A builder of case-packing lines for paper converters needs a pneumatic gripper head with sixteen fingers. The fingers enter the cores of small rolls at the infeed, close up the rolls' spacing and turn them through half a turn to the case. The outer eight fingers keep their places. The inner eight change between two patterns, which infeed and case fix. The head hangs from the line's carrier.

It works behind a guard in a dry, dusty hall at 10 to 40 °C, for two shifts a day. The cell supplies air at 6 bar and 24 V DC, with soft start and dump. Bearing grease must stay off the goods. If air or power fails, the head must hold its position, and nothing may move when the supply returns.

The builder is a small milling and turning shop with two fitters. At ten heads a year, no mould, die or pattern pays back.

| Need | Target or limit |
|---|---|
| Volume | 10 a year |
| Payload | 1 kg a finger, 16 kg in all, centred about 200 mm out along the fingers |
| Outer columns | 455 mm apart, pitch 85 mm |
| Inner columns | 232 mm apart |
| Inner pattern, infeed | pitch 95 mm, lowest finger 44 mm below its outer neighbour |
| Inner pattern, case | pitch 85 mm, each finger 19 mm below its outer neighbour |
| Finger | at most 20 mm across, at least 300 mm free length |
| Height change of a loaded inner tip from tilt and bending | at most 2 mm |
| Half turn | at most 2.5 s |
| Swept radius | at most 550 mm |
| Turning axis from carrier face | at most 450 mm |
| Mass without goods | at most 55 kg |
| Carrier flange | four M10 on 90 x 60 mm, 50 mm spigot, 8 mm dowel |
| Parts and labour | at most €15,000 |

## Design

## Two patterns make four strokes

Between infeed and case, the four inner tiers move by +25, +15, +5 and −5 mm, counted from the bottom. That is one lift of 25 mm for the whole stack, and three gaps that each shut by 10 mm.

A tier carries 2 kg of goods. I estimate 2.3 kg for its carriage and two fingers, so each tier weighs 42 N.

Only two patterns are needed, so air cylinders against fixed stops will do. Four servo screws would give free positions that nobody asked for, and would spend the price aim on motors and drives.

## Each tier stands on the one below

The lift cylinder stands on the finger plate. Every further cylinder stands on one crossbar and pushes the next, so the strokes add. Slotted links between the crossbars set the gaps at 85 and 95 mm. Another pitch takes another link.

| Axis | Load, N | Cylinders | Force at 6 bar, less a tenth for seals, N |
|---|---|---|---|
| Lift | 169 | one, 25 bore | 265 |
| Lower gap | 127 | two, 16 bore | 217 |
| Middle gap | 84 | one, 25 bore | 265 |
| Upper gap | 42 | two, 16 bore | 217 |

A 20 bore lift would give 170 N and have nothing to spare. One 16 bore gives 109 N, too little for the lower gap. Pairs at 39 mm either side also leave the middle of the crossbar free for the thick cylinders.

| Question | Taken | Weighed | Why it loses |
|---|---|---|---|
| Spacing | chain of cylinders | scissor linkage | the play of its pivots adds up over three gaps, and dust wears them |
| Guiding | rollers | plain slides | friction exceeds the lift's spare force |
| Turning | rack and gear | cylinder on a crank | no torque at either end of a half turn |
| Air to the head | free loop of tube | rotary union | half a turn doesn't need one, and it costs more |

## Fingers that overhang their slides

Goods and finger load each slide block with about 2.7 N m. On a plain block 66 mm long that is 41 N at each end. With friction of 0.2, eight blocks would drag with 8 x 2 x 41 x 0.2 = 131 N, and the lift has only 96 N spare.

So each block runs on four 6200 bearings, on two 10 mm pins 44 mm apart. They roll between hardened strips with 0.05 mm of play. The pins are offset in depth by that same 0.05 mm, so a finger stands level under its overhang.

When a cylinder bears on its stop link, the couple can tip the carriage the other way. The tips then rise by 0.10/44 x 433 = 1 mm. This is why the channel faces are held to ±0.012 mm.

The fingers are 17.46 mm across. The outer ones are solid bar. The inner ones are tube with a 1.65 mm wall, which takes some 4 kg off the lift. In a crash the tube yields through its whole section at about 414 mm³ x 215 MPa = 89 N m. That puts 1.0 kN on each roller, against a static rating of 2.36 kN. A solid bar would put on 2.2 kN.

## Half a turn, and stopping it

The turning axis stands 64 mm behind the finger plate's rear face, which keeps the swept radius at 494 mm.

A 32 bore cylinder under the arm drives a module 2 rack on a 42 tooth gear. Half a turn takes π x 42 = 132 mm of its 135 mm stroke. The weaker, pulling stroke gives 415 N x 42 mm x 0.9 = 15.7 N m. With an estimated 3 kg m² loaded, the head reaches 90°/s in 0.3 s. The half turn then takes about 2.2 s, plus braking. The tooth load of 483 N gives about 483/(20 x 2 x 0.4) = 30 MPa.

The head hangs from one crossed roller bearing, 55 x 120 x 15 mm. Two spaced bearings would make the joint taller. If all 48 kg of loaded head hung at the goods' distance of 264 mm, the bearing would see about 3.4 kN. Rack and stop push 44 mm below and 56 mm above its middle; with these levers they add about 4.6 kN at the stop's mean thrust. The static rating is 29.5 kN.

A lever on top meets two shock absorbers 120 mm from the axis. Arrival brings 6 J at 90°/s and 17 J at twice that speed; each absorber takes 41 J. At 17 J over 11 mm the mean thrust is 1.55 kN, or 186 N m. Six M8 screws clamp lever, hub, bearing ring and spindle. Their grip is about 6 x 23 kN x 0.15 x 31 mm = 640 N m.

## Pieces for a shop without tooling

Ten heads a year rule out castings, so the frame is bolted plate. A round dowel and a diamond pin locate most joints. The pair accepts 0.12 mm of error in hole distance, which a drilling jig can hold.

| Pieces | Material | Process, and what it asks of the shape |
|---|---|---|
| Finger plate, arm plate and sides | 6061 | routed from plate; rounded inside corners |
| Cheeks, wings, top plate, end plate | 6061 | milled; related bores in one set-up |
| Guides | 6061, hard anodised | milled; foot and lip finished together |
| Slide blocks | 7075, hard anodised | milled; both pin holes in one set-up |
| Crossbars, brackets, rod blocks, side shoes, anchor, stop bars | 6061 | milled from bar or block |
| Bearing housing, lever hub | 6061 | turned, then drilled in a jig |
| Fingers and tips; bosses, collars, rod sleeves | 304; 303 | turned |
| Spindle, gear, rack | C45 | turned; hobbed; milled |
| Stop lever, wear strips | C45 | milled; laser-cut; hardened where they bear, the strips then ground to thickness |
| Stop links; flanges, cylinder foot | S235, zinc plated | laser-cut; milled |
| Rack guide, guide liners | acetal | milled; laser-cut |
| Diamond pins | O1 tool steel | turned, flats milled, hardened and ground |

Cylinders, bearings, absorbers, valves, switches and fittings are bought.

## Air and signals across the turn

Three 5/3 valves lie on the arm. One turns the head. One feeds lift and middle gap crosswise, so that the gap shuts as the lift rises. One feeds the four slim cylinders. Only four tubes and four switch leads therefore cross the joint, in a tied loop whose spare length the half turn draws out.

With no coil on, the valves exhaust and piloted check valves trap the air in the cylinders.

The pressure switch is set to 4.5 bar, where the lift still pushes with 265 x 4.5/6 = 199 N against its load of 169 N. When it trips, or the power fails, the cell's controller drops all coils and switches none on before a new start command.

## Building and servicing it

1. Build the arm with its housing, bearing, turn drive and stops.
2. Lay the finger plate flat, and fit strips and outer rails.
3. Run the carriages in from below, top one first. Fit the cylinders, then the inner guides.
4. Add cheeks, wings and the top plate with its gear and spindle, then the fingers.
5. Raise the head into bearing and rack, and clamp it from above.
6. Run tubes and leads, and set the switches.

A bent finger comes out forward after one locknut. The middle gap's cylinder comes out rearward after its tubes, switch lead, two pivot bolts and two block screws; it must be out before the lower pair's inner pivot bolts can be drawn.

## Check against the brief

| Target | Verdict |
|---|---|
| 10 a year | met: no piece needs a mould, die or pattern |
| Payload, 1 kg a finger | met by the forces above; the lift stalls below 3.8 bar. A loaded tube sees 9.81 N x 208 mm/296 mm³ = 7 MPa at its root, and yields at 215 MPa |
| Finger patterns | met at both ends of travel: columns 455 and 232 mm apart; lowest inner finger 169 − 125 = 44 mm low at pitch 95 mm, all four 44 − 25 = 19 mm low at 85 mm |
| Finger, at most 20 mm across, at least 300 mm free | met: 17.5 mm across, 355 mm free at the shortest |
| Tip height, 2 mm | missed at the limits: 1.8 mm if every track face lies at its limit (0.09 mm of play), 0.15 mm from bending and up to 0.26 mm from the rollers' normal clearance of 0.013 mm make 2.2 mm, frame not included. The strips must be ground to suit each measured channel, and the frame's share worked out |
| Half turn, 2.5 s | to be tested: about 2.2 s plus braking |
| Swept radius, 550 mm | met: 494 mm |
| Axis to carrier face, 450 mm | met: 388 mm; the turn cylinder ends 3 mm short of that face |
| Mass, 55 kg | to be weighed: estimated at 50 kg without the brake, the added check valves, the wipers and the drip tray |
| Carrier flange | met: four M10 on 90 x 60 mm, 50 mm bore, 8 mm dowel hole |
| Hold on failure | missed, see below |
| No motion when supply returns | to be tested: either failure centres all valves, and the cell's controller switches no coil on before a new start command |
| Grease | to be tested: the bearing is sealed below, but rack, gear and roller tracks are open. The rollers must become sealed 6200-2RS, and rack and gear need a drip tray |
| Two shifts in dust | to be tested: the tracks have no wipers, and each block must get them |
| 10 to 40 °C | not shown: the bought parts' ranges and the acetal liners' growth are to be checked |
| €15,000 | not costed: bought parts, outside work and shop hours must be added up before release |

Two weak spots lie in holding. Lower and upper gap share their lines, and so do lift and middle gap, so between their ends each pair can trade air and drift. Trapped air is also a spring: stopped at full speed, the loaded turn may run on by some 25°, an estimate. Before release, the lift and each gap must get piloted check valves of their own in place of the shared ones, with a bleed for service, and the turn a brake that grips by spring when air or power fails and lets go only on command. They are not yet in the model that follows. Still to be worked out are the valves' room and pilot lines among the moving carriages, and the brake's torque, its seat on the arm and its release. The mass estimate leaves 5 kg for them, the wipers and the drip tray, and what settling and run-on remain is to be tested.

design.py (build123d, millimetres) builds the pieces and their assembly, and ends with product, the parts list, where each made piece names the folder of its shop programs. Its other words: bodies: what moves as one, the first standing still; joins: how the copies of a body hold; joints: a tree, each at 0 in the pose drawn; stops: copies that meet at the end of a range; couples: gears, screws, belts and cables; followers: pushed along until they touch; cables: drawn only; order: each copy with the way it comes from, and how far; show: about six seconds of the product at work; stands: false if it is held, hung or bolted down; mounted: what a wall, door or bench holds; part_of: the larger machine; carries: the load of its use; yearly: how many are made in a year; spec: the ratings, loads, sizes and flows of such a product; turn: leaves its place by turning; drives: what moves each axis; tools: tool points with their payload; tolerances: datums, sizes and fits that matter, by piece. Part 1 of 4:

FILE: design.py
"""Pneumatic packaging head: sixteen fingers, eight of them on four carriages, under an arm that turns it through half a turn.

X runs across the finger plate, Y along the fingers, Z upward. The plate's rear face is Y = 0.
Upright pieces are drawn lying flat: X across, Y their height, Z their depth behind the plate.
The top plate and the pieces of the arm are drawn about the turning axis.
"""

import math

from build123d import *


# Holes for metric screws and dowels
PITCH = {3: 0.5, 4: 0.7, 5: 0.8, 6: 1, 8: 1.25, 10: 1.5}
TAP_DRILL = {3: 2.5, 4: 3.3, 5: 4.2, 6: 5, 8: 6.8, 10: 8.5}
CLEARANCE = {3: 3.4, 4: 4.5, 5: 5.5, 6: 6.6, 8: 9}
COUNTERBORE = {5: 9.5, 6: 11, 8: 14}
HEAD_SUNK = 0.5  # a socket head lies this far under the face
COUNTERSINK = 2.24  # ISO 10642 head, in thread diameters
LEAD_IN = 0.5
DOWEL_D, DOWEL_L, DOWEL_DEEP = 5, 20, 11  # ISO 2338
DOWEL_TIGHT = 0.02  # a dowel is pressed into one piece, whose hole is this much smaller, and slides in the other
PRESS_D = DOWEL_D - DOWEL_TIGHT
DIAMOND_D, DIAMOND_LAND, DIAMOND_W = 4.95, 1, 3.6  # a diamond pin is the partner of a round dowel, and takes up 0.12 of error in their distance
DIAMOND_SIDE = [(DIAMOND_LAND / 2, -DOWEL_D / 2), (DIAMOND_W / 2, 0), (DIAMOND_LAND / 2, DOWEL_D / 2)]
SHEET_T = 3.42  # steel sheet for links and strips

# Finger columns
FIXED_X, FIXED_PITCH, FIXED_LOW = 227.5, 85, 169
SLIDE_X, SLIDE_PITCH, SLIDE_LOW = 116, 90, 125
FIXED_LEVELS = [FIXED_LOW + k * FIXED_PITCH for k in range(4)]
LEVELS = [SLIDE_LOW + k * SLIDE_PITCH for k in range(4)]
SIDES = (-1, 1)
LIFT = 25  # stroke of all four carriages together
GAP_STROKE = 10
GAP_SHUT = FIXED_PITCH - SLIDE_PITCH  # shut, the sliding fingers have the pitch of the fixed ones, so that all four tiers stand alike
GAP_OPEN = GAP_SHUT + GAP_STROKE
GAP_OUT = 6  # how far the rods stand out at half stroke, as drawn: the links stop a gap, not the pistons

# Frame
PLATE_W, PLATE_T, PLATE_LOW, PLATE_TOP, CORNER = 394, 10, 58, 504, 8
SLOT_W, SLOT_LOW, SLOT_TOP = 40, 73, 485
WINDOW_W, WINDOW_H, WINDOW_R, WINDOW_LEVELS = 100, 96, 20, (150, 302)
FRAME_M, FRAME_DEEP = 5, 14  # screws into the edges of plates and bars
CHEEK_X, CHEEK_T, CHEEK_LOW, CHEEK_FOOT, CHEEK_HEAD, CHEEK_CORNER = 187, 10, 140, 46, 120, 10
CHEEK_HOLES = [(44, 444, 64), (36, 362, 46), (27, 276, 32), (20, 194, 18)]  # depth, height, diameter
CHEEK_SCREWS, CHEEK_DOWELS, CHEEK_TOP_SCREWS = (159, 234, 316, 399, 491), (174, 420), (28, 66, 104)
WING_W, WING_T, WING_LOW, WING_TOP, WING_DEPTH = 60, 10, 149, 451, 50
WING_SCREWS, WING_DOWELS = (234, 316, 399), (218, 334)
AXIS_DEPTH = 64  # the turning axis stands this far behind the plate
TOP_W, TOP_T, TOP_REAR, TOP_FRONT = 382, 13, -59, 77
TOP_WINDOW_X, TOP_WINDOW_W, TOP_WINDOW_L, TOP_WINDOW_R = 101.5, 133, 67, 7
TOP_SCREWS_X, TOP_DOWELS_X = (-160, -55, 55, 160), (-85, 85)
HUB_M, HUB_CIRCLE, HUB_SCREWS, HUB_START, HUB_DOWEL_ANGLE, PILOT_D = 8, 48, 6, 30, 300, 28

# Fingers and their roots
FINGER_D = 17.46  # 11/16 in bright bar
FIXED_FINGER_L, SLIDE_FINGER_L = 396, 424
FINGER_WALL = 1.65  # the sliding fingers are tube: light for the lift, and in a crash they bend before a roller or its track is harmed
FINGER_BORE = FINGER_D - 2 * FINGER_WALL
TIP_L, TIP_PLUG_L, TIP_PLAY = 10, 6, 0.2  # a solid tip is welded in and polished flush
SPIGOT_D, SPIGOT_L, SPIGOT_PLAY = 17, 24, 0.05  # set in retaining compound and cross-pinned
ROOT_D, ROOT_PITCH, ROOT_THREAD_L, SEAT_PLAY = 25, 1.5, 11, 0.03  # M25 x 1.5 for a KM5 locknut
SEAT_L = 10
SHOULDER_D, SHOULDER_L, PIN_D = 30, 14, 4
KEYWAY_W, KEYWAY_FLOOR, KEYWAY_L, KEYWAY_R = 6, 9.5, 9.5, 2.1  # 6 x 3, for the inner tab of a DIN 5406 MB5 washer
TAB_W, TAB_H = 5, 2  # the washer's inner tab, which is square
CENTRE_MARK_D = 3
COLLAR_D, COLLAR_L, COLLAR_BORE = 35, 7, 25.1
TAB_WASHER_T, LOCKNUT_D, LOCKNUT_H = 1.25, 38, 7
ROOT_L = SEAT_L + COLLAR_L + TAB_WASHER_T + LOCKNUT_H

# Carriages
ROLLER_BORE, ROLLER_D, ROLLER_W, ROLLER_Y = 10, 30, 9, 22  # 6200 bearings
ROLLER_PLAY = 0.05  # between each roller and the strip that it doesn't run on
SHIM_T, AXLE_L, AXLE_OUT = 1, 70, 36  # a ground pin through the block carries two rollers, and outside them the shoe
AXLE_SEAT_D = ROLLER_BORE - DOWEL_TIGHT
SHOE_L, SHOE_W, SHOE_T, SHOE_R = 64, 18, 6, 4
STRIP_W, STRIP_T, STRIP_OUT = 18, 3, 31.5
ROLLER_DEPTH = STRIP_T + (ROLLER_D + ROLLER_PLAY) / 2
# The finger's overhang lays the upper rollers on the plate's strips and the lower ones on the lips' strips; the axles are set off so that it then stands level.
# A cylinder that bears on its stop link can lay them on the opposite strips
AXLE_SEATS = [(way * ROLLER_Y, ROLLER_DEPTH - way * ROLLER_PLAY / 2) for way in SIDES]  # height in the block, depth behind the plate
BLOCK_W, BLOCK_L, BLOCK_T, BLOCK_DEPTH, BLOCK_BEVEL = 42, 66, 22, 32.5, 7
SHOULDER_ROOM_D = 30.5
TONGUE_W, TONGUE_T, TONGUE_END, TONGUE_R, TONGUE_PLAY = 12, 10, 57, 3.5, 0.1
BAR_L, BAR_W, BAR_T, BAR_DEPTH, BAR_SCREW_X, BAR_M = 139, 20, 10, 39, 63, 5
SLIM_X, MOUNT_PITCH = 39, 21
STATIONS = (-SLIM_X, 0, SLIM_X)  # where a crossbar can take a bracket, a rod block or a stop link
LINK_W, LINK_END, LINK_M, LINK_SCREW_Y, LINK_HOLE_D, LINK_SLOT_W = 14, 8, 5, 5, 6.1, 6.6
LINK_PIN_D, LINK_PIN_L, LINK_PIN_Y = 6, 16, -4  # ISO 2338

# Guides, measured outward from a column's centre line
GUIDE_LOW, GUIDE_TOP, GUIDE_H, GUIDE_LIP, GUIDE_BACK = 74, 476, 48, 23, 51
LINER_T, LINER_PLAY, LINER_SCREW_Y, LINER_SUNK = 3, 0.15, 45, 0.3  # the shims under the shoes are chosen to give this play
SHOE_FOOT = BLOCK_W / 2 + 2 * SHIM_T + ROLLER_W
CHANNEL_FLOOR = SHOE_FOOT + SHOE_T + LINER_PLAY + LINER_T
CHANNEL_H = 2 * STRIP_T + ROLLER_D + ROLLER_PLAY
OUTER_L, CAP_L, SEAM = 180, 40, 1
OUTER_LEVELS = [GUIDE_LOW + OUTER_L / 2 + k * (OUTER_L + SEAM) for k in range(2)]
CAP_LEVEL, GUIDE_MID = GUIDE_TOP - CAP_L / 2, (GUIDE_LOW + GUIDE_TOP) / 2
WEB_X = 46  # screw line in the webs
OUTER_SCREWS, OUTER_DOWELS, CAP_SCREWS = (-70, 0, 70), (-35, 35), (-10, 10)
INNER_SCREWS, INNER_DOWELS = (86, 174, 272.5, 470.5), (100, 186)
NOTCHES, NOTCH_H, NOTCH_R = [(110, 165), (195, 265), (280, 465)], 40.5, 5  # the tongues pass through these
STRIP_M, STRIP_SCREW_X, STRIP_SCREWS = 3, 4, [k * (OUTER_L + SEAM) / 2 for k in range(-2, 3)]
LIP_SCREW_X, LIP_DEEP = STRIP_OUT + STRIP_SCREW_X, 8  # a second strip is screwed under each lip

# Cylinders: bore, stroke, barrel, cap, cap length, length without stroke, nose, nose length, rod, WF, rod thread, its length, port
SLIM = dict(bore=16, stroke=25, barrel=17.3, cap=20, cap_l=12, dead=52, nose=16, nose_l=17, rod=6, wf=22, thread=6, thread_l=16, port=5)  # nose, rod and ports to ISO 6432
LIFTER = dict(bore=25, stroke=LIFT, barrel=26.5, cap=30, cap_l=17, dead=63, nose=22, nose_l=22, rod=10, wf=28, thread=10, thread_l=22, port=9.73)  # nose, rod and ports to ISO 6432
MIDDLE = dict(LIFTER, stroke=20)
TURNER = dict(bore=32, stroke=135, barrel=33.6, cap=37.5, cap_l=18, dead=61, nose=26, nose_l=23, rod=12, wf=34, thread=10, thread_l=22, port=9.73)  # it ends 3 short of the carrier's face
NOSE_PITCH, ROD_FINE_PITCH, ROD_TAP_DRILL, PORT_DEEP, NOSE_PLAY = 1.5, 1.25, 8.8, 5, 0.2
SLIM_JAM_H, THICK_JAM_H, ROD_WASHER_T = 3, 5, 1.6
CAP_HOLE_D, CAP_HOLE_DEEP, CAP_HOLE_ANGLE = 4, 2, 50  # for a hook spanner, beside the rear port
MOUNTING_NUTS = {16: (22, 5), 20: (24, 6), 22: (27, 8), 26: (32, 8)}  # thread: flats, height
FLOOR_T, CAP_ROOM = 4, 0.5
SLIM_AXIS, THICK_AXIS = FLOOR_T + CAP_ROOM + SLIM["cap"] / 2, FLOOR_T + CAP_ROOM + LIFTER["cap"] / 2  # above the crossbar
ROD_BLOCK_W, SLIM_BLOCK_L, THICK_BLOCK_L, SLIM_BLOCK_H, THICK_BLOCK_H = 31, 16, 14, 25, 31
# Each rod floats in its block on a sleeve, which the jam nut locks: sleeve, flange, flats, flange's thickness
SLIM_SLEEVE, THICK_SLEEVE = dict(d=9, flange=14, flats=12, t=3), dict(d=13, flange=19, flats=17, t=2)
FLOAT_ACROSS, FLOAT_ALONG, SLEEVE_LEAD_IN = 0.5, 0.1, 0.3
SLIM_SHOULDER = SLIDE_PITCH - SLIM_BLOCK_L / 2 - ROD_WASHER_T - SLIM_JAM_H - SLIM["wf"] - GAP_OUT  # above the cylinder's own level
MIDDLE_SHOULDER = SLIDE_PITCH - THICK_BLOCK_L / 2 - THICK_SLEEVE["t"] - MIDDLE["wf"] - GAP_OUT
LIFTER_SHOULDER = SLIDE_LOW - THICK_BLOCK_L / 2 - THICK_SLEEVE["t"] - LIFTER["wf"]
# Each cylinder's flange swivels between two thin walls, on two pivot bolts
WALL_T, WALL_ABOVE_AXIS, WALL_PAST_PIVOT, WALL_START, BRACKET_R, FORK_ROOM = 3, 6, 7, 13, 3.5, 4
SLIM_INSIDE, THICK_INSIDE, SWIVEL_PLAY = 28, 35, 0.3
SLIM_FLANGE_H, THICK_FLANGE_H, FLANGE_T, FLANGE_CORNER = 22, 30, 11, 3
PIVOT_M, PIVOT_D, PIVOT_PLAY, PIVOT_THREAD_L, PIVOT_FLATS, PIVOT_HEAD_H = 4, 6, 0.05, 5, 8, 4
PIVOT_L = WALL_T + 2 * SWIVEL_PLAY
ANCHOR_W, ANCHOR_T, ANCHOR_LOW, ANCHOR_TOP, ANCHOR_R, ANCHOR_M = 84, 10, 59, 114, 14, 8
ANCHOR_BOLTS = [(side * 33, z) for z in (70, 92) for side in SIDES]
ANCHOR_FLOOR, ANCHOR_DOWELS = 41, [(side * 14, 81) for side in SIDES]

# Arm
ARM_LOW, ARM_T, ARM_W, ARM_TIP, ARM_ROOT = 554, 15, 194, -135, 372
ARM_TOP = ARM_LOW + ARM_T
ARM_WINDOW, ARM_WINDOW_R = (157, 346, -22, 63), 14  # from and to in X, from and to in Y
SIDE_T, SIDE_TIP_H, SIDE_ROOT_H, SIDE_KNEE, SIDE_CORNER = 16, 38, 85, -36, 5
SIDE_Y = (ARM_W - SIDE_T) / 2
SIDE_SLOPE = math.degrees(math.atan2(SIDE_ROOT_H - SIDE_TIP_H, ARM_ROOT - SIDE_KNEE))
CLIP_X, CLIP_M, CLIP_DEEP = 318, 4, 12  # the screw of the bundle's clip, in the sloping edge; both sides have the hole
SIDE_M, SIDE_DEEP, SIDE_SCREWS_X = 8, 21, [-98 + k * 148 for k in range(4)]
SIDE_DOWELS_X, SIDE_END_SCREWS, SIDE_END_DOWEL = (-60, 300), (34, 70), 52
TIE_HOLE_D, TIE_HOLES = 5, [(208 + k * 18, 60 + k * 2) for k in range(4)]
END_T, END_H = 16, 120
END_M, END_DEEP, END_SCREWS_Y = 6, 17.5, (-30, 15, 60)
CARRIER_M, CARRIER_LEVEL, CARRIER_PILOT_D, CARRIER_PIN_D = 10, 70, 50, 8  # the carrier's flange has a 50 h7 spigot and an 8 m6 dowel
CARRIER_HOLES, CARRIER_PIN = [(side * 45, CARRIER_LEVEL + way * 30) for way in SIDES for side in SIDES], (45, CARRIER_LEVEL)
SPARE_HOLE_D, SPARE_HOLES = 4, [(-128, 38), (-121, 46), (-106, 38), (-99, 46), (0, -78)]
BUSH_D, BUSH_BORE, BUSHES = 14, 7, [(98, 42), (119, 32), (141, 24)]

# Turning joint
BEARING_BORE, BEARING_D, BEARING_W, BEARING_RACE, BEARING_M, BEARING_SCREWS = 55, 120, 15, 85, 5, 8
BEARING_INNER_CIRCLE, BEARING_OUTER_CIRCLE, BEARING_SINK, BEARING_DEEP = 65, 105, 5.4, 12
SEAL_D, SEAL_W, SEAL_LIP_D, SEAL_LIP_T = 90, 10, 78, 2
HOUSING_SPIGOT_D, HOUSING_D, HOUSING_FLANGE_T, HOUSING_CIRCLE, HOUSING_M, HOUSING_SET_IN = 128, 160, 20, 146, 8, 0.5
HOUSING_DOWEL_ANGLES = (30, 150)  # the spigot centres the housing; these two are diamond pins, relieved toward it, and only clock it
BEARING_TOP = ARM_TOP + HOUSING_FLANGE_T
BEARING_LOW = BEARING_TOP - BEARING_W
FIT_PLAY = 0.03  # pilots and spigots that slide together
MODULE, TEETH, FACE_W, BACKLASH, PRESSURE_ANGLE, GEAR_LOW, GEAR_HUB_D = 2, 42, 20, 0.15, 20, 528, 64
GEAR_R = MODULE * TEETH / 2
GEAR_TOP, GEAR_MID = GEAR_LOW + FACE_W, GEAR_LOW + FACE_W / 2
GEAR_H = GEAR_TOP - PLATE_TOP - TOP_T
TOOTH_LEAD_IN = 1.5  # leads the teeth up into the rack's
SPINDLE_D, SPINDLE_SPIGOT_L, PILOT_L, HUB_DEEP = 70, 11.5, 43, 17
SPINDLE_L = BEARING_LOW - GEAR_TOP
LEVER_D, LEVER_HUB_H, LEVER_PILOT_L = 78, 40, 3  # the hub raises the lever over the arm's near side
LEVER_T, LEVER_W, LEVER_L, LEVER_NECK, LEVER_R = 16, 56, 132, 104, 20
LEVER_LOW = BEARING_TOP + LEVER_HUB_H
LEVER_M, LEVER_CIRCLE, LEVER_SCREWS, LEVER_DEEP = 8, 30, 6, 14  # the head hangs on these, and their grip takes the stops' torque; like the hub screws they are class 12.9, tightened to 37 N m
LEVER_DOWEL_CIRCLE, LEVER_DOWEL_ANGLES = 42, (30, 150, 270)
TURN = 180
RACK_TRAVEL = GEAR_R * math.radians(TURN)
RACK_L, RACK_BACK, RACK_PLAY, ROD_Y, ROD_DEEP = 180, 22, 0.2, -54, 20  # the back is measured from the pitch line, and lies behind the jam nut's corners
FOOT_X, FOOT_T, FOOT_W, FOOT_DROP = 189, 5, 62, 18
FOOT_LEG_L, FOOT_LEG_W, FOOT_LEG_T, FOOT_M, FOOT_SCREW_X, FOOT_SCREW_Z, FOOT_DOWEL_Z = 30, 12, 8, 6, 25, 16, 25
FOOT_RISE = ARM_LOW - GEAR_MID
TURNER_OUT = 133.5  # how far the rod stands out
RACK_END = FOOT_X - TURNER["wf"] - TURNER_OUT - THICK_JAM_H
RELIEF_W, RELIEF_DEEP, RELIEF_FROM, RELIEF_R = 24, 4, 166, 20  # room for the cylinder under the arm
RACK_GUIDE_L, RACK_GUIDE_H, RACK_GUIDE_REAR, RACK_GUIDE_FRONT = 204, 33, -76, -46
GREASE_SLOT_X, GREASE_SLOT_L, GREASE_SLOT_W = 80, 27, 5
RACK_GUIDE_M, RACK_GUIDE_DEEP = 6, 17
RACK_GUIDE_SCREWS, RACK_GUIDE_DOWELS = [(side * 58, -70) for side in SIDES], [(side * 25, -70) for side in SIDES]
# Loaded, the head has 3 kg m2. Arriving at 90 to 180 degrees a second with the cylinder pushing, it brings 6 to 17 J, and acts as 310 to 230 kg at 0.19 to 0.38 m/s
DAMPER_D, DAMPER_PITCH, DAMPER_L, DAMPER_STROKE, DAMPER_X, BUTTON_D = 20, 1.5, 80, 12, 120, 12
STOP_COLLAR_D, STOP_COLLAR_L, STOP_COLLAR_BEVEL, PLUNGER_OUT = 25, 20, 1, 1  # a collar on each absorber stops the lever while the plunger still stands out
DAMPER_LEVEL = LEVER_LOW + LEVER_T / 2
FLANK_SLOPE = DAMPER_STROKE / 2 / DAMPER_X  # the lever's flank is square to the plunger near half stroke, and 2.9 degrees off at most
STOP_FACE, BUTTON_FACE = [FLANK_SLOPE * (DAMPER_X + r) for r in (STOP_COLLAR_D / 2 - STOP_COLLAR_BEVEL, BUTTON_D / 2)]  # where the flank rests on collar and plunger
DAMPER_FACE = BUTTON_FACE + PLUNGER_OUT
STOP_W, STOP_H, STOP_FOOT_T, STOP_TOE, STOP_FRONT, STOP_BACK = 30, 84, 16, 41, 57, 80  # the last three from the arm's centre line
STOP_M, STOP_DEEP, STOP_HOLES, STOP_PINS = 6, 10.5, [(side * 8, 48) for side in SIDES], [(side * 8, 70) for side in SIDES]

# Air and signals
TUBE_D, LEAD_D, HOSE_D, TRUNK_D = 4, 2.5, 8, 6
UNIT_M, UNIT_DEEP = 4, 10.5  # screws of the valve terminal, sensor box and pressure switch
TERMINAL_AT, TERMINAL_SCREWS, TERMINAL_BASE = (272, -50), [(-50, 21), (51, -21)], 16
VALVE_X, VALVE_Y, OUTLET_X, TERMINAL_H = 7, (16, 0, -16), 8, 44
SUPPLY_PORT, VALVE_SOCKET, GAUGE_PORT = (-42, -8), (-42, 8), (-49, -21, 24)
BOX_AT, BOX_SCREWS, BOX_BASE, BOX_H = (160, -60), [(-44, 0), (45, -10.5)], 16, 26  # its sockets lie outside the lever's circle
BOX_SOCKETS, BOX_TRUNK = [(-18 + k * 14, side * 8) for k in range(4) for side in SIDES], (39, 3)
GAUGE_Y, GAUGE_SCREWS_Y, GAUGE_W, GAUGE_L = 25, (-13, 3), 38, 36
SIDE_MOUNTS_X, SIDE_MOUNT_H = (-100, -46, 46, 96), 28  # these hold the pressure switch's tube and lead on the near side, under the lever
SMALL_CONTROL = dict(thread=5, d=9, high=17, outlet=10, reach=15)
LARGE_CONTROL = dict(thread=9.73, d=13, high=21, outlet=12, reach=19)
CHECK_OUTLET, CHECK_REACH, CHECK_LANE, CHECK_CLOCK = 11, 34, 5.5, 45
TEE_ARM, COUPLING_L, SWITCH_L, BAND_T, BAND_W, TIE_BORE, TIE_W, MOUNT_T = 12, 42, 24, 0.5, 7, 11, 3.6, 1.5
HOSE_TIE_LOW, HOSE_TIE_MID = 1.7, 11  # its strap in the hole, and the middle of the lines that it holds, above the hole's centre
CLIP_BORE, CLIP_W, CLIP_T, CLIP_BEND, CLIP_HOLE_D, CLIP_REACH, CLIP_END, CLIP_WASHER_T = 12, 10, 1.2, 1, 4.4, 14, 19, 0.8

UP, DOWN = (Align.CENTER, Align.CENTER, Align.MIN), (Align.CENTER, Align.CENTER, Align.MAX)
X, Y, Z = Vector(1, 0, 0), Vector(0, 1, 0), Vector(0, 0, 1)


def polar(diameter, angle):
    return (diameter / 2 * math.cos(math.radians(angle)), diameter / 2 * math.sin(math.radians(angle)))


def circle_of(diameter, count, start=0):
    return [polar(diameter, start + k * 360 / count) for k in range(count)]


def at_z(z, points):
    return [(x, y, z) for x, y in points]


# Hole patterns that two pieces share
CHEEK_LINE, EDGE_LINE = CHEEK_X - CHEEK_T / 2, AXIS_DEPTH + PLATE_T / 2
OUTER_SCREW_LEVELS = [level + y for level in OUTER_LEVELS for y in OUTER_SCREWS] + [CAP_LEVEL + y for y in CAP_SCREWS]
PLATE_CHEEK_SCREWS = [(side * CHEEK_LINE, z) for side in SIDES for z in CHEEK_SCREWS]
PLATE_CHEEK_DOWELS = [(side * CHEEK_LINE, z) for side in SIDES for z in CHEEK_DOWELS]
PLATE_INNER_SCREWS = [(side * (SLIDE_X - WEB_X), z) for side in SIDES for z in INNER_SCREWS]
PLATE_GUIDE_SCREWS = PLATE_INNER_SCREWS + [(side * (SLIDE_X + WEB_X), z) for side in SIDES for z in OUTER_SCREW_LEVELS]
PLATE_GUIDE_DOWELS = [(side * (SLIDE_X - WEB_X), z) for side in SIDES for z in INNER_DOWELS]
PLATE_GUIDE_DOWELS += [(side * (SLIDE_X + WEB_X), level + y) for side in SIDES for level in OUTER_LEVELS for y in OUTER_DOWELS]
STRIP_LEVELS = [GUIDE_MID + y for y in STRIP_SCREWS]
PLATE_STRIP_SCREWS = [(side * SLIDE_X + way * LIP_SCREW_X, z) for side in SIDES for way in SIDES for z in STRIP_LEVELS]
OUTER_LIP_SCREWS = [side * (z - OUTER_LEVELS[0]) for side in SIDES for z in STRIP_LEVELS[:2]]  # an outer guide has the holes of both hands, so all four are alike
TOP_SCREWS = [(x, EDGE_LINE) for x in TOP_SCREWS_X] + [(side * CHEEK_LINE, AXIS_DEPTH - depth) for side in SIDES for depth in CHEEK_TOP_SCREWS]
TOP_DOWELS = [(x, EDGE_LINE) for x in TOP_DOWELS_X]
WING_SEATS = [(FIXED_X - CHEEK_X, z) for z in FIXED_LEVELS]
HUB_HOLES, HUB_DOWEL = circle_of(HUB_CIRCLE, HUB_SCREWS, HUB_START), [polar(HUB_CIRCLE, HUB_DOWEL_ANGLE)]
LEVER_HOLES = circle_of(LEVER_CIRCLE, LEVER_SCREWS)
SPINDLE_DOWEL, *LEVER_DOWELS = [polar(LEVER_DOWEL_CIRCLE, angle) for angle in LEVER_DOWEL_ANGLES]
INNER_RING_HOLES, OUTER_RING_HOLES = circle_of(BEARING_INNER_CIRCLE, BEARING_SCREWS), circle_of(BEARING_OUTER_CIRCLE, BEARING_SCREWS)
HOUSING_HOLES, HOUSING_DOWELS = circle_of(HOUSING_CIRCLE, 4, 45), [polar(HOUSING_CIRCLE, angle) for angle in HOUSING_DOWEL_ANGLES]
SIDE_SCREWS = [(x, side * SIDE_Y) for side in SIDES for x in SIDE_SCREWS_X]
SIDE_DOWELS = [(x, side * SIDE_Y) for side in SIDES for x in SIDE_DOWELS_X]
END_SIDE_SCREWS = [(side * SIDE_Y, ARM_T + z) for side in SIDES for z in SIDE_END_SCREWS]
END_PLATE_SCREWS, END_DOWELS = [(y, ARM_T / 2) for y in END_SCREWS_Y], [(side * SIDE_Y, ARM_T + SIDE_END_DOWEL) for side in SIDES]
FOOT_SCREWS, FOOT_DOWELS = [[(FOOT_X + z, ROD_Y + side * FOOT_SCREW_X) for side in SIDES] for z in (FOOT_SCREW_Z, FOOT_DOWEL_Z)]
STOP_SCREWS, STOP_DOWELS = [[(side * DAMPER_X + x, y) for side in SIDES for x, y in holes] for holes in (STOP_HOLES, STOP_PINS)]
UNIT_SCREWS = [(cx + x, cy + y) for (cx, cy), holes in ((TERMINAL_AT, TERMINAL_SCREWS), (BOX_AT, BOX_SCREWS)) for x, y in holes]
MOUNT_HOLES = [(side * MOUNT_PITCH / 2, 0) for side in SIDES]
BAR_MOUNTS = [(station + x, y) for station in STATIONS for x, y in MOUNT_HOLES]
BAR_LINK_SCREWS, BAR_LINK_PINS = [(station, LINK_SCREW_Y) for station in STATIONS], [(station, LINK_PIN_Y) for station in STATIONS]
LINER_HOLES = [(level + side * LINER_SCREW_Y - GUIDE_MID, 0) for level in OUTER_LEVELS for side in SIDES] + [(CAP_LEVEL - GUIDE_MID, 0)]
CLIP_SEAT = (CLIP_X, SIDE_TIP_H + (CLIP_X - SIDE_KNEE) * math.tan(math.radians(SIDE_SLOPE)), 0)
INTO_SLOPE = Vector(polar(2, SIDE_SLOPE - 90))
BAR_ENDS = [(side * BAR_SCREW_X, 0) for side in SIDES]


def at(point, axis=Z, x_dir=None):
    """The place at a point whose Z runs along axis."""
    return Location(Plane(origin=point, x_dir=x_dir, z_dir=axis))


def mouths(points, way):
    """Places for holes that enter at these points and run along way."""
    return Locations(*[at(point, -way) for point in points])


def drilled(d, deep):
    Cylinder(d / 2, deep, align=DOWN, mode=Mode.SUBTRACT)


def tapped(m, deep):
    drilled(m, deep)
    drilled(TAP_DRILL[m], deep + 2 * PITCH[m])


def counterbored(m, thick):
    drilled(CLEARANCE[m], thick)
    drilled(COUNTERBORE[m], m + HEAD_SUNK)


def countersunk(m, thick, sunk=0):
    drilled(CLEARANCE[m], thick)
    Cone(0, COUNTERSINK * m / 2 + sunk, COUNTERSINK * m / 2 + sunk, align=DOWN, mode=Mode.SUBTRACT)


def seat(d, deep):
    """A reamed or bored hole with its lead-in."""
    drilled(d, deep)
    Cone(d / 2, d / 2 + LEAD_IN, LEAD_IN, align=DOWN, mode=Mode.SUBTRACT)


def blind_dowel(d=DOWEL_D):
    seat(d, DOWEL_DEEP)


def half_section(points):
    """The face that a turned piece is revolved from; points are (radius, z)."""
    with BuildSketch(Plane.XZ) as section:
        with BuildLine():
            Polyline(*points, close=True)
        make_face()
    return section.sketch


# ---------------------------------------------------------------- frame


def make_finger_plate():
    with BuildPart() as plate:
        with BuildSketch() as outline:
            with Locations((0, (PLATE_LOW + PLATE_TOP) / 2)):
                Rectangle(PLATE_W, PLATE_TOP - PLATE_LOW)
            chamfer(outline.vertices().group_by(Axis.Y)[0], CORNER)
            with Locations(*[(side * SLIDE_X, (SLOT_LOW + SLOT_TOP) / 2) for side in SIDES]):
                SlotOverall(SLOT_TOP - SLOT_LOW, SLOT_W, rotation=90, mode=Mode.SUBTRACT)
            with Locations(*[(0, z) for z in WINDOW_LEVELS]):
                RectangleRounded(WINDOW_W, WINDOW_H, WINDOW_R, mode=Mode.SUBTRACT)
        extrude(amount=-PLATE_T)
        with mouths(at_z(-PLATE_T, PLATE_CHEEK_SCREWS + PLATE_GUIDE_SCREWS), Z):
            counterbored(FRAME_M, PLATE_T)
        with mouths(at_z(-PLATE_T, PLATE_CHEEK_DOWELS + PLATE_GUIDE_DOWELS + ANCHOR_DOWELS), Z):
            seat(PRESS_D, PLATE_T)
        with Locations(*PLATE_STRIP_SCREWS):
            drilled(STRIP_M, PLATE_T)
        with Locations(*ANCHOR_BOLTS):
            drilled(ANCHOR_M, PLATE_T)
        with mouths([(x, PLATE_TOP, -PLATE_T / 2) for x in TOP_SCREWS_X], -Y):
            tapped(FRAME_M, FRAME_DEEP)
        with mouths([(x, PLATE_TOP, -PLATE_T / 2) for x in TOP_DOWELS_X], -Y):
            blind_dowel()
    return plate.part


def make_right_cheek():
    """X is the depth behind the finger plate; the inner face is on top."""
    with BuildPart() as cheek:
        with BuildSketch():
            with BuildLine():
                Polyline((0, CHEEK_LOW), (CHEEK_FOOT - CHEEK_CORNER, CHEEK_LOW), (CHEEK_FOOT, CHEEK_LOW + CHEEK_CORNER), (CHEEK_HEAD, PLATE_TOP), (0, PLATE_TOP), close=True)
            make_face()
            for depth, z, d in CHEEK_HOLES:
                with Locations((depth, z)):
                    Circle(d / 2, mode=Mode.SUBTRACT)
        extrude(amount=CHEEK_T)
        with Locations(*[(WING_DEPTH, z, CHEEK_T) for z in WING_SCREWS]):
            counterbored(FRAME_M, CHEEK_T)
        with Locations(*[(WING_DEPTH, z, CHEEK_T) for z in WING_DOWELS]):
            seat(PRESS_D, CHEEK_T)
        with mouths([(0, z, CHEEK_T / 2) for z in CHEEK_SCREWS], X):
            tapped(FRAME_M, FRAME_DEEP)
        with mouths([(0, z, CHEEK_T / 2) for z in CHEEK_DOWELS], X):
            blind_dowel()
        with mouths([(depth, PLATE_TOP, CHEEK_T / 2) for depth in CHEEK_TOP_SCREWS], -Y):
            tapped(FRAME_M, FRAME_DEEP)
    return cheek.part


def make_left_cheek():
    return mirror(make_right_cheek(), Plane.XY)


def make_wing():
    """One piece serves both sides, turned over."""
    with BuildPart() as wing:
        with BuildSketch() as outline:
            with Locations((WING_W / 2, (WING_LOW + WING_TOP) / 2)):
                Rectangle(WING_W, WING_TOP - WING_LOW)
            chamfer(outline.vertices().group_by(Axis.X)[-1], CORNER)
        extrude(amount=WING_T / 2, both=True)
        for side in SIDES:
            with mouths(at_z(side * WING_T / 2, WING_SEATS), -side * Z):
                seat(ROOT_D, WING_T)
        with mouths([(0, z, 0) for z in WING_SCREWS], X):
            tapped(FRAME_M, FRAME_DEEP)
        with mouths([(0, z, 0) for z in WING_DOWELS], X):
            blind_dowel()
    return wing.part


def make_top_plate():
    with BuildPart() as plate:
        with BuildSketch() as outline:
            with Locations((0, (TOP_REAR + TOP_FRONT) / 2)):
                Rectangle(TOP_W, TOP_FRONT - TOP_REAR)
            chamfer(outline.vertices(), CORNER)
            with Locations(*[(side * TOP_WINDOW_X, 0) for side in SIDES]):
                RectangleRounded(TOP_WINDOW_W, TOP_WINDOW_L, TOP_WINDOW_R, mode=Mode.SUBTRACT)
        extrude(amount=TOP_T)
        with Locations((0, 0, TOP_T)):
            seat(PILOT_D, TOP_T)
        with Locations(*at_z(TOP_T, TOP_SCREWS)):
            counterbored(FRAME_M, TOP_T)
        with Locations(*at_z(TOP_T, TOP_DOWELS)):
            seat(PRESS_D, TOP_T)
        with Locations(*at_z(TOP_T, HUB_DOWEL)):
            seat(DOWEL_D, TOP_T)
        with mouths(at_z(0, HUB_HOLES), Z):
            counterbored(HUB_M, TOP_T)
    return plate.part


# ---------------------------------------------------------------- fingers


SPIGOT_R = (SPIGOT_D - SPIGOT_PLAY) / 2
SPIGOT_PROFILE = [(SPIGOT_R - LEAD_IN, SPIGOT_L), (SPIGOT_R, SPIGOT_L - 3 * LEAD_IN), (SPIGOT_R, 0), (FINGER_D / 2, 0)]
TUBE_END, TIP_PLUG_R = TIP_L - SLIDE_FINGER_L, (FINGER_BORE - TIP_PLAY) / 2
TIP_PROFILE = [(TIP_PLUG_R - LEAD_IN, TIP_PLUG_L), (TIP_PLUG_R, TIP_PLUG_L - LEAD_IN), (TIP_PLUG_R, 0), (FINGER_D / 2, 0)]


def round_ended(profile, length):
    """The face of a turned piece that runs from this profile down to a round tip."""
    with BuildSketch(Plane.XZ) as section:
        with BuildLine():
            Polyline((0, -length), (0, profile[0][1]), *profile, (FINGER_D / 2, FINGER_D / 2 - length))
            RadiusArc((FINGER_D / 2, FINGER_D / 2 - length), (0, -length), FINGER_D / 2)
        make_face()
    return section.sketch


def make_fixed_finger():
    """The spigot stands on z = 0 and the rod runs down to its round tip. The pin lies level, on the rod's neutral axis."""
    with BuildPart() as rod:
        revolve(round_ended(SPIGOT_PROFILE, FIXED_FINGER_L), Axis.Z)
        with mouths([(FINGER_D, 0, SHOULDER_L / 2)], -X):
            drilled(PIN_D, 2 * FINGER_D)
    return rod.part


def make_slide_finger():
    """Drawn tube, with the spigot and the pin hole of the fixed finger."""
    with BuildPart() as rod:
        revolve(half_section([(FINGER_BORE / 2, SPIGOT_L), *SPIGOT_PROFILE, (FINGER_D / 2, TUBE_END), (FINGER_BORE / 2, TUBE_END)]), Axis.Z)
        with mouths([(FINGER_D, 0, SHOULDER_L / 2)], -X):
            drilled(PIN_D, 2 * FINGER_D)
    return rod.part


def make_finger_tip():
    """Its shoulder meets the tube's end on z = 0."""
    with BuildPart() as tip:
        revolve(round_ended(TIP_PROFILE, TIP_L), Axis.Z)
    return tip.part


BOSS_PROFILE = [
    (ROOT_D / 2 - 1, ROOT_L), (ROOT_D / 2, ROOT_L - 1), (ROOT_D / 2, ROOT_L - ROOT_THREAD_L), ((ROOT_D - SEAT_PLAY) / 2, ROOT_L - ROOT_THREAD_L - 1),
    ((ROOT_D - SEAT_PLAY) / 2, 0), (SHOULDER_D / 2, 0), (SHOULDER_D / 2, LEAD_IN - SHOULDER_L), (SHOULDER_D / 2 - LEAD_IN, -SHOULDER_L),
]


def make_finger_boss():
    """The shoulder bears on z = 0 and the thread points up. The rod seats on the bore's flat floor."""
    with BuildPart() as boss:
        revolve(half_section([(0, ROOT_L), *BOSS_PROFILE, (0, -SHOULDER_L)]), Axis.Z)
        with mouths([(0, 0, -SHOULDER_L)], Z):
            seat(SPIGOT_D, SPIGOT_L - 0.5)
            drilled(SPIGOT_D - 0.5, SPIGOT_L)
        with Locations((0, 0, ROOT_L)):
            Cone(0, CENTRE_MARK_D / 2, CENTRE_MARK_D / 2, align=DOWN, mode=Mode.SUBTRACT)
        with BuildSketch(Plane.XY.offset(ROOT_L)):
            with Locations((-KEYWAY_FLOOR - KEYWAY_W, 0)):
                RectangleRounded(2 * KEYWAY_W, KEYWAY_W, KEYWAY_R)
        extrude(amount=-KEYWAY_L, mode=Mode.SUBTRACT)
        with mouths([(SHOULDER_D, 0, -SHOULDER_L / 2)], -X):
            drilled(PIN_D, 2 * SHOULDER_D)
    return boss.part


def make_collar():
    with BuildPart() as collar:
        Cylinder(COLLAR_D / 2, COLLAR_L, align=UP)
        with Locations((0, 0, COLLAR_L)):
            drilled(COLLAR_BORE, COLLAR_L)
        chamfer(collar.edges().filter_by(GeomType.CIRCLE), LEAD_IN)
    return collar.part


# ---------------------------------------------------------------- guides and carriages


def guide_section(way):
    """The L of a guide; way is 1 where its web lies toward +X of the column."""
    with BuildSketch(Plane.XZ) as section:
        with BuildLine():
            corners = [(CHANNEL_FLOOR, 0), (GUIDE_BACK, 0), (GUIDE_BACK, GUIDE_H), (GUIDE_LIP, GUIDE_H), (GUIDE_LIP, CHANNEL_H), (CHANNEL_FLOOR, CHANNEL_H)]
            Polyline(*[(way * x, z) for x, z in corners], close=True)
        make_face()
    return section.sketch


def make_right_inner_guide():
    with BuildPart() as guide:
        extrude(Pos(0, GUIDE_LOW) * guide_section(-1), GUIDE_TOP - GUIDE_LOW, dir=Y)
        with BuildSketch(Plane.YZ.offset(-GUIDE_BACK)):
            for low, high in NOTCHES:
                with Locations(((low + high) / 2, 0)):
                    RectangleRounded(high - low, 2 * NOTCH_H, NOTCH_R)
        extrude(amount=GUIDE_BACK - CHANNEL_FLOOR, mode=Mode.SUBTRACT)
        with mouths([(-WEB_X, z, 0) for z in INNER_SCREWS], Z):
            tapped(FRAME_M, FRAME_DEEP)
        with mouths([(-WEB_X, z, 0) for z in INNER_DOWELS], Z):
            blind_dowel()
        with mouths([(-LIP_SCREW_X, z, CHANNEL_H) for z in STRIP_LEVELS], Z):
            tapped(STRIP_M, LIP_DEEP)
    return guide.part


def make_left_inner_guide():
    return mirror(make_right_inner_guide(), Plane.YZ)


def make_outer_guide():
    with BuildPart() as guide:
        extrude(guide_section(1), OUTER_L / 2, both=True)
        with mouths([(WEB_X, y, 0) for y in OUTER_SCREWS], Z):
            tapped(FRAME_M, FRAME_DEEP)
        with mouths([(WEB_X, y, 0) for y in OUTER_DOWELS], Z):
            blind_dowel()
        with mouths([(LIP_SCREW_X, y, CHANNEL_H) for y in OUTER_LIP_SCREWS], Z):
            tapped(STRIP_M, LIP_DEEP)
        with mouths([(CHANNEL_FLOOR, side * LINER_SCREW_Y, ROLLER_DEPTH) for side in SIDES], X):
            drilled(STRIP_M, GUIDE_BACK - CHANNEL_FLOOR)
    return guide.part


def make_guide_cap():
    with BuildPart() as cap:
        extrude(guide_section(1), CAP_L / 2, both=True)
        with mouths([(WEB_X, y, 0) for y in CAP_SCREWS], Z):
            tapped(FRAME_M, FRAME_DEEP)
        with mouths([(LIP_SCREW_X, 0, CHANNEL_H)], Z):
            tapped(STRIP_M, LIP_DEEP)
        with mouths([(CHANNEL_FLOOR, 0, ROLLER_DEPTH)], X):
            drilled(STRIP_M, GUIDE_BACK - CHANNEL_FLOOR)
    return cap.part


def make_wear_strip():
    with BuildPart() as strip:
        Box(STRIP_W, GUIDE_TOP - GUIDE_LOW, STRIP_T, align=UP)
        with Locations(*[(STRIP_SCREW_X, y, STRIP_T) for y in STRIP_SCREWS]):
            countersunk(STRIP_M, STRIP_T)
    return strip.part


def make_guide_liner():
    """The carriages' shoes slide on it"""
    with BuildPart() as liner:
        Box(GUIDE_TOP - GUIDE_LOW, ROLLER_D - 1, LINER_T, align=UP)
        with Locations(*at_z(LINER_T, LINER_HOLES)):
            countersunk(STRIP_M, LINER_T, LINER_SUNK)
    return liner.part


def make_slide_block():
    """The rear face lies on z = 0 and the tongue points to -X."""
    with BuildPart() as block:
        Box(BLOCK_W, BLOCK_L, BLOCK_T, align=DOWN)
        chamfer(block.edges().filter_by(Axis.X).group_by(Axis.Z)[0], BLOCK_BEVEL)
        with BuildSketch() as tongue:
            Rectangle(BLOCK_W, BLOCK_L)
            Rectangle(SLIDE_X - TONGUE_END, TONGUE_W, align=(Align.MAX, Align.CENTER))
            fillet([v for v in tongue.vertices() if abs(v.Y) < TONGUE_W], TONGUE_R)
        extrude(amount=-TONGUE_T)
        with mouths([(0, 0, -BLOCK_T)], Z):
            drilled(SHOULDER_ROOM_D, BLOCK_T - SEAT_L)
        with mouths([(0, 0, -SEAT_L)], Z):
            seat(ROOT_D, SEAT_L)
        with Locations((BAR_SCREW_X - SLIDE_X, 0, 0)):
            drilled(BAR_M, TONGUE_T)
        with mouths([(BLOCK_W / 2, y, depth - BLOCK_DEPTH) for y, depth in AXLE_SEATS], -X):
            seat(AXLE_SEAT_D, BLOCK_W)
    return block.part


def make_left_slide_block():
    return mirror(make_slide_block(), Plane.YZ)


def make_side_shoe():
    """Pressed onto the outer ends of a block's two axles; its top face guides the carriage sideways"""
    with BuildPart() as shoe:
        with BuildSketch():
            RectangleRounded(SHOE_L, SHOE_W, SHOE_R)
        extrude(amount=SHOE_T)
        chamfer(shoe.faces().sort_by(Axis.Z)[-1].edges(), LEAD_IN)
        with mouths([(side * ROLLER_Y, 0, 0) for side in SIDES], Z):
            seat(AXLE_SEAT_D, SHOE_T)
    return shoe.part


def make_crossbar():
    """The rear face lies on z = 0. All four have every hole, so they are alike."""
    with BuildPart() as bar:
        Box(BAR_L, BAR_W, BAR_T, align=DOWN)
        with BuildSketch(Plane.XY.offset(-BAR_T)):
            with Locations(*[(side * (TONGUE_END - TONGUE_PLAY / 2 + BAR_W), 0) for side in SIDES]):
                RectangleRounded(2 * BAR_W, TONGUE_W + TONGUE_PLAY, TONGUE_R)
        extrude(amount=BLOCK_DEPTH - BAR_DEPTH + BAR_T, mode=Mode.SUBTRACT)
        with Locations(*BAR_ENDS):
            countersunk(BAR_M, BAR_T)
        with Locations(*BAR_MOUNTS):
            drilled(BAR_M, BAR_T)
        with Locations(*BAR_LINK_SCREWS):
            drilled(LINK_M, BAR_T)
        with Locations(*BAR_LINK_PINS):
            seat(LINK_PIN_D - DOWEL_TIGHT, BAR_T)
    return bar.part


LINK_PIN = SLIDE_PITCH + LINK_PIN_Y
LINK_SLOT = (LINK_PIN + GAP_SHUT + (LINK_SLOT_W - LINK_PIN_D) / 2, LINK_PIN + GAP_OPEN - (LINK_SLOT_W - LINK_PIN_D) / 2)


def make_stop_link():
    """Dowelled and screwed to one crossbar; a pin of the next runs in its slot. Other pitches take another link"""
    low, high = LINK_PIN_Y, LINK_SLOT[1]
    with BuildPart() as link:
        with BuildSketch():
            with Locations((0, (low + high) / 2)):
                SlotOverall(high - low + 2 * LINK_END, LINK_W, rotation=90)
            for y, d in ((LINK_PIN_Y, LINK_HOLE_D), (LINK_SCREW_Y, CLEARANCE[LINK_M])):
                with Locations((0, y)):
                    Circle(d / 2, mode=Mode.SUBTRACT)
            with Locations((0, sum(LINK_SLOT) / 2)):
                SlotCenterToCenter(LINK_SLOT[1] - LINK_SLOT[0], LINK_SLOT_W, rotation=90, mode=Mode.SUBTRACT)
        extrude(amount=SHEET_T)
    return link.part


def pivot_holes(inside, shoulder, axis):
    """Reamed in line through both walls of a fork."""
    with mouths([(inside / 2 + WALL_T, shoulder + FLANGE_T / 2, axis)], -X):
        seat(PIVOT_D, inside + 2 * WALL_T)


def fork_end(shoulder):
    return shoulder + FLANGE_T / 2 + WALL_PAST_PIVOT


def bracket(inside, shoulder, axis, wall_start):
    """A channel that lies on a crossbar; its walls run on past the floor as a fork for the flange."""
    outside, high, end = inside + 2 * WALL_T, axis + WALL_ABOVE_AXIS, fork_end(shoulder)
    with BuildPart() as channel:
        with BuildSketch():
            with Locations((0, (end - BAR_W / 2) / 2)):
                Rectangle(outside, end + BAR_W / 2)
            with Locations((0, shoulder - FORK_ROOM)):
                RectangleRounded(inside, end, BRACKET_R, align=(Align.CENTER, Align.MIN), mode=Mode.SUBTRACT)
        extrude(amount=high)
        with Locations((0, 0, FLOOR_T)):
            Box(inside, 2 * end, high, align=UP, mode=Mode.SUBTRACT)
            if wall_start:
                Box(outside, 2 * wall_start, high, align=UP, mode=Mode.SUBTRACT)
        with Locations(*at_z(FLOOR_T, MOUNT_HOLES)):
            countersunk(BAR_M, FLOOR_T)
        pivot_holes(inside, shoulder, axis)
    return channel.part


def make_slim_bracket():
    return bracket(SLIM_INSIDE, SLIM_SHOULDER, SLIM_AXIS, WALL_START)


def make_thick_bracket():
    """Its walls run over the foot, so that they and not the floor take the cylinder's moment."""
    return bracket(THICK_INSIDE, MIDDLE_SHOULDER, THICK_AXIS, None)


def make_anchor():
    """Dowelled and bolted to the finger plate; its fork carries the lift cylinder."""
    with BuildPart() as anchor:
        with BuildSketch() as base:
            with Locations((0, (ANCHOR_LOW + ANCHOR_TOP) / 2)):
                Rectangle(ANCHOR_W, ANCHOR_TOP - ANCHOR_LOW)
            fillet(base.vertices().group_by(Axis.Y)[-1], ANCHOR_R)
        extrude(amount=ANCHOR_T)
        with Locations((0, (ANCHOR_LOW + fork_end(LIFTER_SHOULDER)) / 2, 0)):
            Box(THICK_INSIDE + 2 * WALL_T, fork_end(LIFTER_SHOULDER) - ANCHOR_LOW, BAR_DEPTH + THICK_AXIS + WALL_ABOVE_AXIS, align=UP)
            with Locations((0, 0, ANCHOR_FLOOR)):
                Box(THICK_INSIDE, ANCHOR_W, ANCHOR_W, align=UP, mode=Mode.SUBTRACT)
        with Locations(*at_z(ANCHOR_T, ANCHOR_BOLTS)):
            drilled(CLEARANCE[ANCHOR_M], ANCHOR_T)
        with mouths(at_z(0, ANCHOR_DOWELS), Z):
            blind_dowel()
        pivot_holes(THICK_INSIDE, LIFTER_SHOULDER, BAR_DEPTH + THICK_AXIS)
    return anchor.part


def flange(inside, high, nose):
    """The trunnion block on a cylinder's nose; the shoulder bears on z = 0."""
    wide = inside - 2 * SWIVEL_PLAY
    with BuildPart() as block:
        with BuildSketch() as outline:
            Rectangle(wide, high)
            chamfer(outline.vertices(), FLANGE_CORNER)
        extrude(amount=FLANGE_T)
        with Locations((0, 0, FLANGE_T)):
            drilled(nose + NOSE_PLAY, FLANGE_T)
        with mouths([(wide / 2, 0, FLANGE_T / 2)], -X):
            drilled(PIVOT_M, wide)
    return block.part


def make_slim_flange():
    return flange(SLIM_INSIDE, SLIM_FLANGE_H, SLIM["nose"])


def make_thick_flange():
    return flange(THICK_INSIDE, THICK_FLANGE_H, LIFTER["nose"])


def rod_block(length, high, axis, sleeve):
    with BuildPart() as block:
        Box(ROD_BLOCK_W, length, high, align=UP)
        chamfer(block.edges().filter_by(Axis.Z), 1)
        with Locations(*at_z(high, MOUNT_HOLES)):
            drilled(CLEARANCE[BAR_M], high)
        with mouths([(0, length / 2, axis)], -Y):
            drilled(sleeve["d"] + FLOAT_ACROSS, length)
    return block.part

def make_slim_rod_block():
    return rod_block(SLIM_BLOCK_L, SLIM_BLOCK_H, SLIM_AXIS, SLIM_SLEEVE)


def make_thick_rod_block():
    return rod_block(THICK_BLOCK_L, THICK_BLOCK_H, THICK_AXIS, THICK_SLEEVE)


def sleeve_profile(size, block_l):
    r, end = size["d"] / 2, block_l + FLOAT_ALONG
    return [(r - SLEEVE_LEAD_IN, end), (r, end - SLEEVE_LEAD_IN), (r, 0), (size["flange"] / 2, 0), (size["flange"] / 2, -size["t"])]


def rod_sleeve(size, block_l, thread):
    """Screwed onto a piston rod, and a little longer than the block is thick; the flange's inner face lies on z = 0."""
    with BuildPart() as sleeve:
        revolve(half_section([(thread / 2, block_l + FLOAT_ALONG), *sleeve_profile(size, block_l), (thread / 2, -size["t"])]), Axis.Z)
        with Locations(*[(0, side * size["flats"], 0) for side in SIDES]):
            Box(size["flange"], size["flats"], size["t"], align=DOWN, mode=Mode.SUBTRACT)
    return sleeve.part


def make_slim_rod_sleeve():
    return rod_sleeve(SLIM_SLEEVE, SLIM_BLOCK_L, SLIM["thread"])


def make_thick_rod_sleeve():
    return rod_sleeve(THICK_SLEEVE, THICK_BLOCK_L, LIFTER["thread"])


# ---------------------------------------------------------------- arm and turning joint


def make_arm_plate():
    x0, x1, y0, y1 = ARM_WINDOW
    with BuildPart() as plate:
        with BuildSketch():
            with Locations(((ARM_TIP + ARM_ROOT) / 2, 0)):
                Rectangle(ARM_ROOT - ARM_TIP, ARM_W)
            with Locations(((x0 + x1) / 2, (y0 + y1) / 2)):
                RectangleRounded(x1 - x0, y1 - y0, ARM_WINDOW_R, mode=Mode.SUBTRACT)
        extrude(amount=ARM_T)
        with BuildSketch():
            with Locations((ARM_ROOT, ROD_Y)):
                SlotOverall(2 * (ARM_ROOT - RELIEF_FROM), RELIEF_W)
        extrude(amount=RELIEF_DEEP, mode=Mode.SUBTRACT)
        with Locations((0, 0, ARM_T)):
            drilled(HOUSING_SPIGOT_D, ARM_T)
        with mouths(at_z(0, SIDE_SCREWS + HOUSING_HOLES), Z):
            counterbored(SIDE_M, ARM_T)
        with mouths(at_z(0, HOUSING_DOWELS + RACK_GUIDE_DOWELS + FOOT_DOWELS), Z):
            seat(PRESS_D, ARM_T)
        for holes, d in ((RACK_GUIDE_SCREWS, CLEARANCE[RACK_GUIDE_M]), (FOOT_SCREWS, FOOT_M), (SPARE_HOLES, SPARE_HOLE_D), (BUSHES, BUSH_D)):
            with Locations(*at_z(ARM_T, holes)):
                drilled(d, ARM_T)
        with Locations(*at_z(ARM_T, SIDE_DOWELS + STOP_DOWELS)):
            blind_dowel(PRESS_D)
        with Locations(*at_z(ARM_T, STOP_SCREWS)):
            tapped(STOP_M, STOP_DEEP)
        with Locations(*at_z(ARM_T, UNIT_SCREWS)):
            tapped(UNIT_M, UNIT_DEEP)
        with mouths([(ARM_ROOT, y, z) for y, z in END_PLATE_SCREWS], -X):
            tapped(END_M, END_DEEP)
        with mouths([(ARM_TIP, GAUGE_Y + y, ARM_T / 2) for y in GAUGE_SCREWS_Y], X):
            tapped(UNIT_M, UNIT_DEEP)
    return plate.part


def make_arm_side():
    with BuildPart() as side:
        with BuildSketch():
            with BuildLine():
                Polyline((ARM_TIP, 0), (ARM_ROOT, 0), (ARM_ROOT, SIDE_ROOT_H), (SIDE_KNEE, SIDE_TIP_H), (ARM_TIP + SIDE_CORNER, SIDE_TIP_H), (ARM_TIP, SIDE_TIP_H - SIDE_CORNER), close=True)
            make_face()
            with Locations(*TIE_HOLES):
                Circle(TIE_HOLE_D / 2, mode=Mode.SUBTRACT)
        extrude(amount=SIDE_T / 2, both=True)
        with mouths([(x, 0, 0) for x in SIDE_SCREWS_X], Y):
            tapped(SIDE_M, SIDE_DEEP)
        with mouths([(x, 0, 0) for x in SIDE_DOWELS_X], Y):
            blind_dowel()
        with mouths([(ARM_ROOT, z, 0) for z in SIDE_END_SCREWS], -X):
            tapped(SIDE_M, SIDE_DEEP)
        with mouths([(ARM_ROOT, SIDE_END_DOWEL, 0)], -X):
            blind_dowel()
        with mouths([CLIP_SEAT], INTO_SLOPE):
            tapped(CLIP_M, CLIP_DEEP)
    return side.part


def make_end_plate():
    """Its top face bolts to the carrier, whose spigot centres it and whose dowel clocks it."""
    with BuildPart() as plate:
        with BuildSketch():
            Rectangle(ARM_W, END_H, align=(Align.CENTER, Align.MIN))
            with Locations((ROD_Y, -FOOT_RISE)):
                Circle(RELIEF_R, mode=Mode.SUBTRACT)
        extrude(amount=END_T)
        with Locations(*at_z(END_T, END_SIDE_SCREWS)):
            counterbored(SIDE_M, END_T)
        with Locations(*at_z(END_T, END_PLATE_SCREWS)):
            counterbored(END_M, END_T)
        with Locations(*at_z(END_T, CARRIER_HOLES)):
            drilled(CARRIER_M, END_T)
        for holes, d in (([(0, CARRIER_LEVEL)], CARRIER_PILOT_D), ([CARRIER_PIN], CARRIER_PIN_D), (END_DOWELS, PRESS_D)):
            with Locations(*at_z(END_T, holes)):
                seat(d, END_T)
    return plate.part


HOUSING_SEAT, HOUSING_FOOT = BEARING_LOW - ARM_TOP, HOUSING_SET_IN - ARM_T
HOUSING_OUTSIDE = [
    (HOUSING_SPIGOT_D / 2 - 1, HOUSING_FOOT), ((HOUSING_SPIGOT_D - 2 * FIT_PLAY) / 2, HOUSING_FOOT + 1), ((HOUSING_SPIGOT_D - 2 * FIT_PLAY) / 2, 0),
    (HOUSING_D / 2, 0), (HOUSING_D / 2, HOUSING_FLANGE_T - 1), (HOUSING_D / 2 - 1, HOUSING_FLANGE_T),
]
HOUSING_INSIDE = [
    (BEARING_D / 2 + 1, HOUSING_FLANGE_T), (BEARING_D / 2, HOUSING_FLANGE_T - 1), (BEARING_D / 2, HOUSING_SEAT), (SEAL_D / 2 + 1, HOUSING_SEAT), (SEAL_D / 2, HOUSING_SEAT - 3),
    (SEAL_D / 2, HOUSING_FOOT + SEAL_LIP_T), (SEAL_LIP_D / 2, HOUSING_FOOT + SEAL_LIP_T), (SEAL_LIP_D / 2, HOUSING_FOOT),
]


def make_bearing_housing():
    """The flange lies on the arm plate at z = 0; bearing and seal go in from above."""
    with BuildPart() as housing:
        revolve(half_section(HOUSING_OUTSIDE + HOUSING_INSIDE), Axis.Z)
        with Locations(*at_z(HOUSING_FLANGE_T, HOUSING_HOLES)):
            drilled(HOUSING_M, HOUSING_FLANGE_T)
        with Locations(*at_z(HOUSING_FLANGE_T, HOUSING_DOWELS)):
            seat(DOWEL_D, HOUSING_FLANGE_T)
        with Locations(*at_z(HOUSING_SEAT, OUTER_RING_HOLES)):
            tapped(BEARING_M, BEARING_DEEP)
    return housing.part


SPINDLE_H = SPINDLE_L + SPINDLE_SPIGOT_L
SPINDLE_UPPER = [(BEARING_BORE / 2 - 1, SPINDLE_H), (BEARING_BORE / 2, SPINDLE_H - 1), (BEARING_BORE / 2, SPINDLE_L), (SPINDLE_D / 2 - 2, SPINDLE_L), (SPINDLE_D / 2, SPINDLE_L - 5)]
SPINDLE_LOWER = [((PILOT_D - FIT_PLAY) / 2 - 1, -PILOT_L), ((PILOT_D - FIT_PLAY) / 2, 1 - PILOT_L), ((PILOT_D - FIT_PLAY) / 2, 0), (SPINDLE_D / 2, 0)]


def make_spindle():
    """The face that the gear bears on lies on z = 0."""
    with BuildPart() as spindle:
        revolve(half_section([(0, SPINDLE_H), *SPINDLE_UPPER, *reversed(SPINDLE_LOWER), (0, -PILOT_L)]), Axis.Z)
        with mouths(at_z(0, HUB_HOLES), Z):
            tapped(HUB_M, HUB_DEEP)
        with mouths(at_z(0, HUB_DOWEL), Z):
            blind_dowel()
        with Locations(*at_z(SPINDLE_H, LEVER_HOLES)):
            tapped(LEVER_M, LEVER_DEEP)
        with Locations((*SPINDLE_DOWEL, SPINDLE_H)):
            blind_dowel(PRESS_D)
    return spindle.part
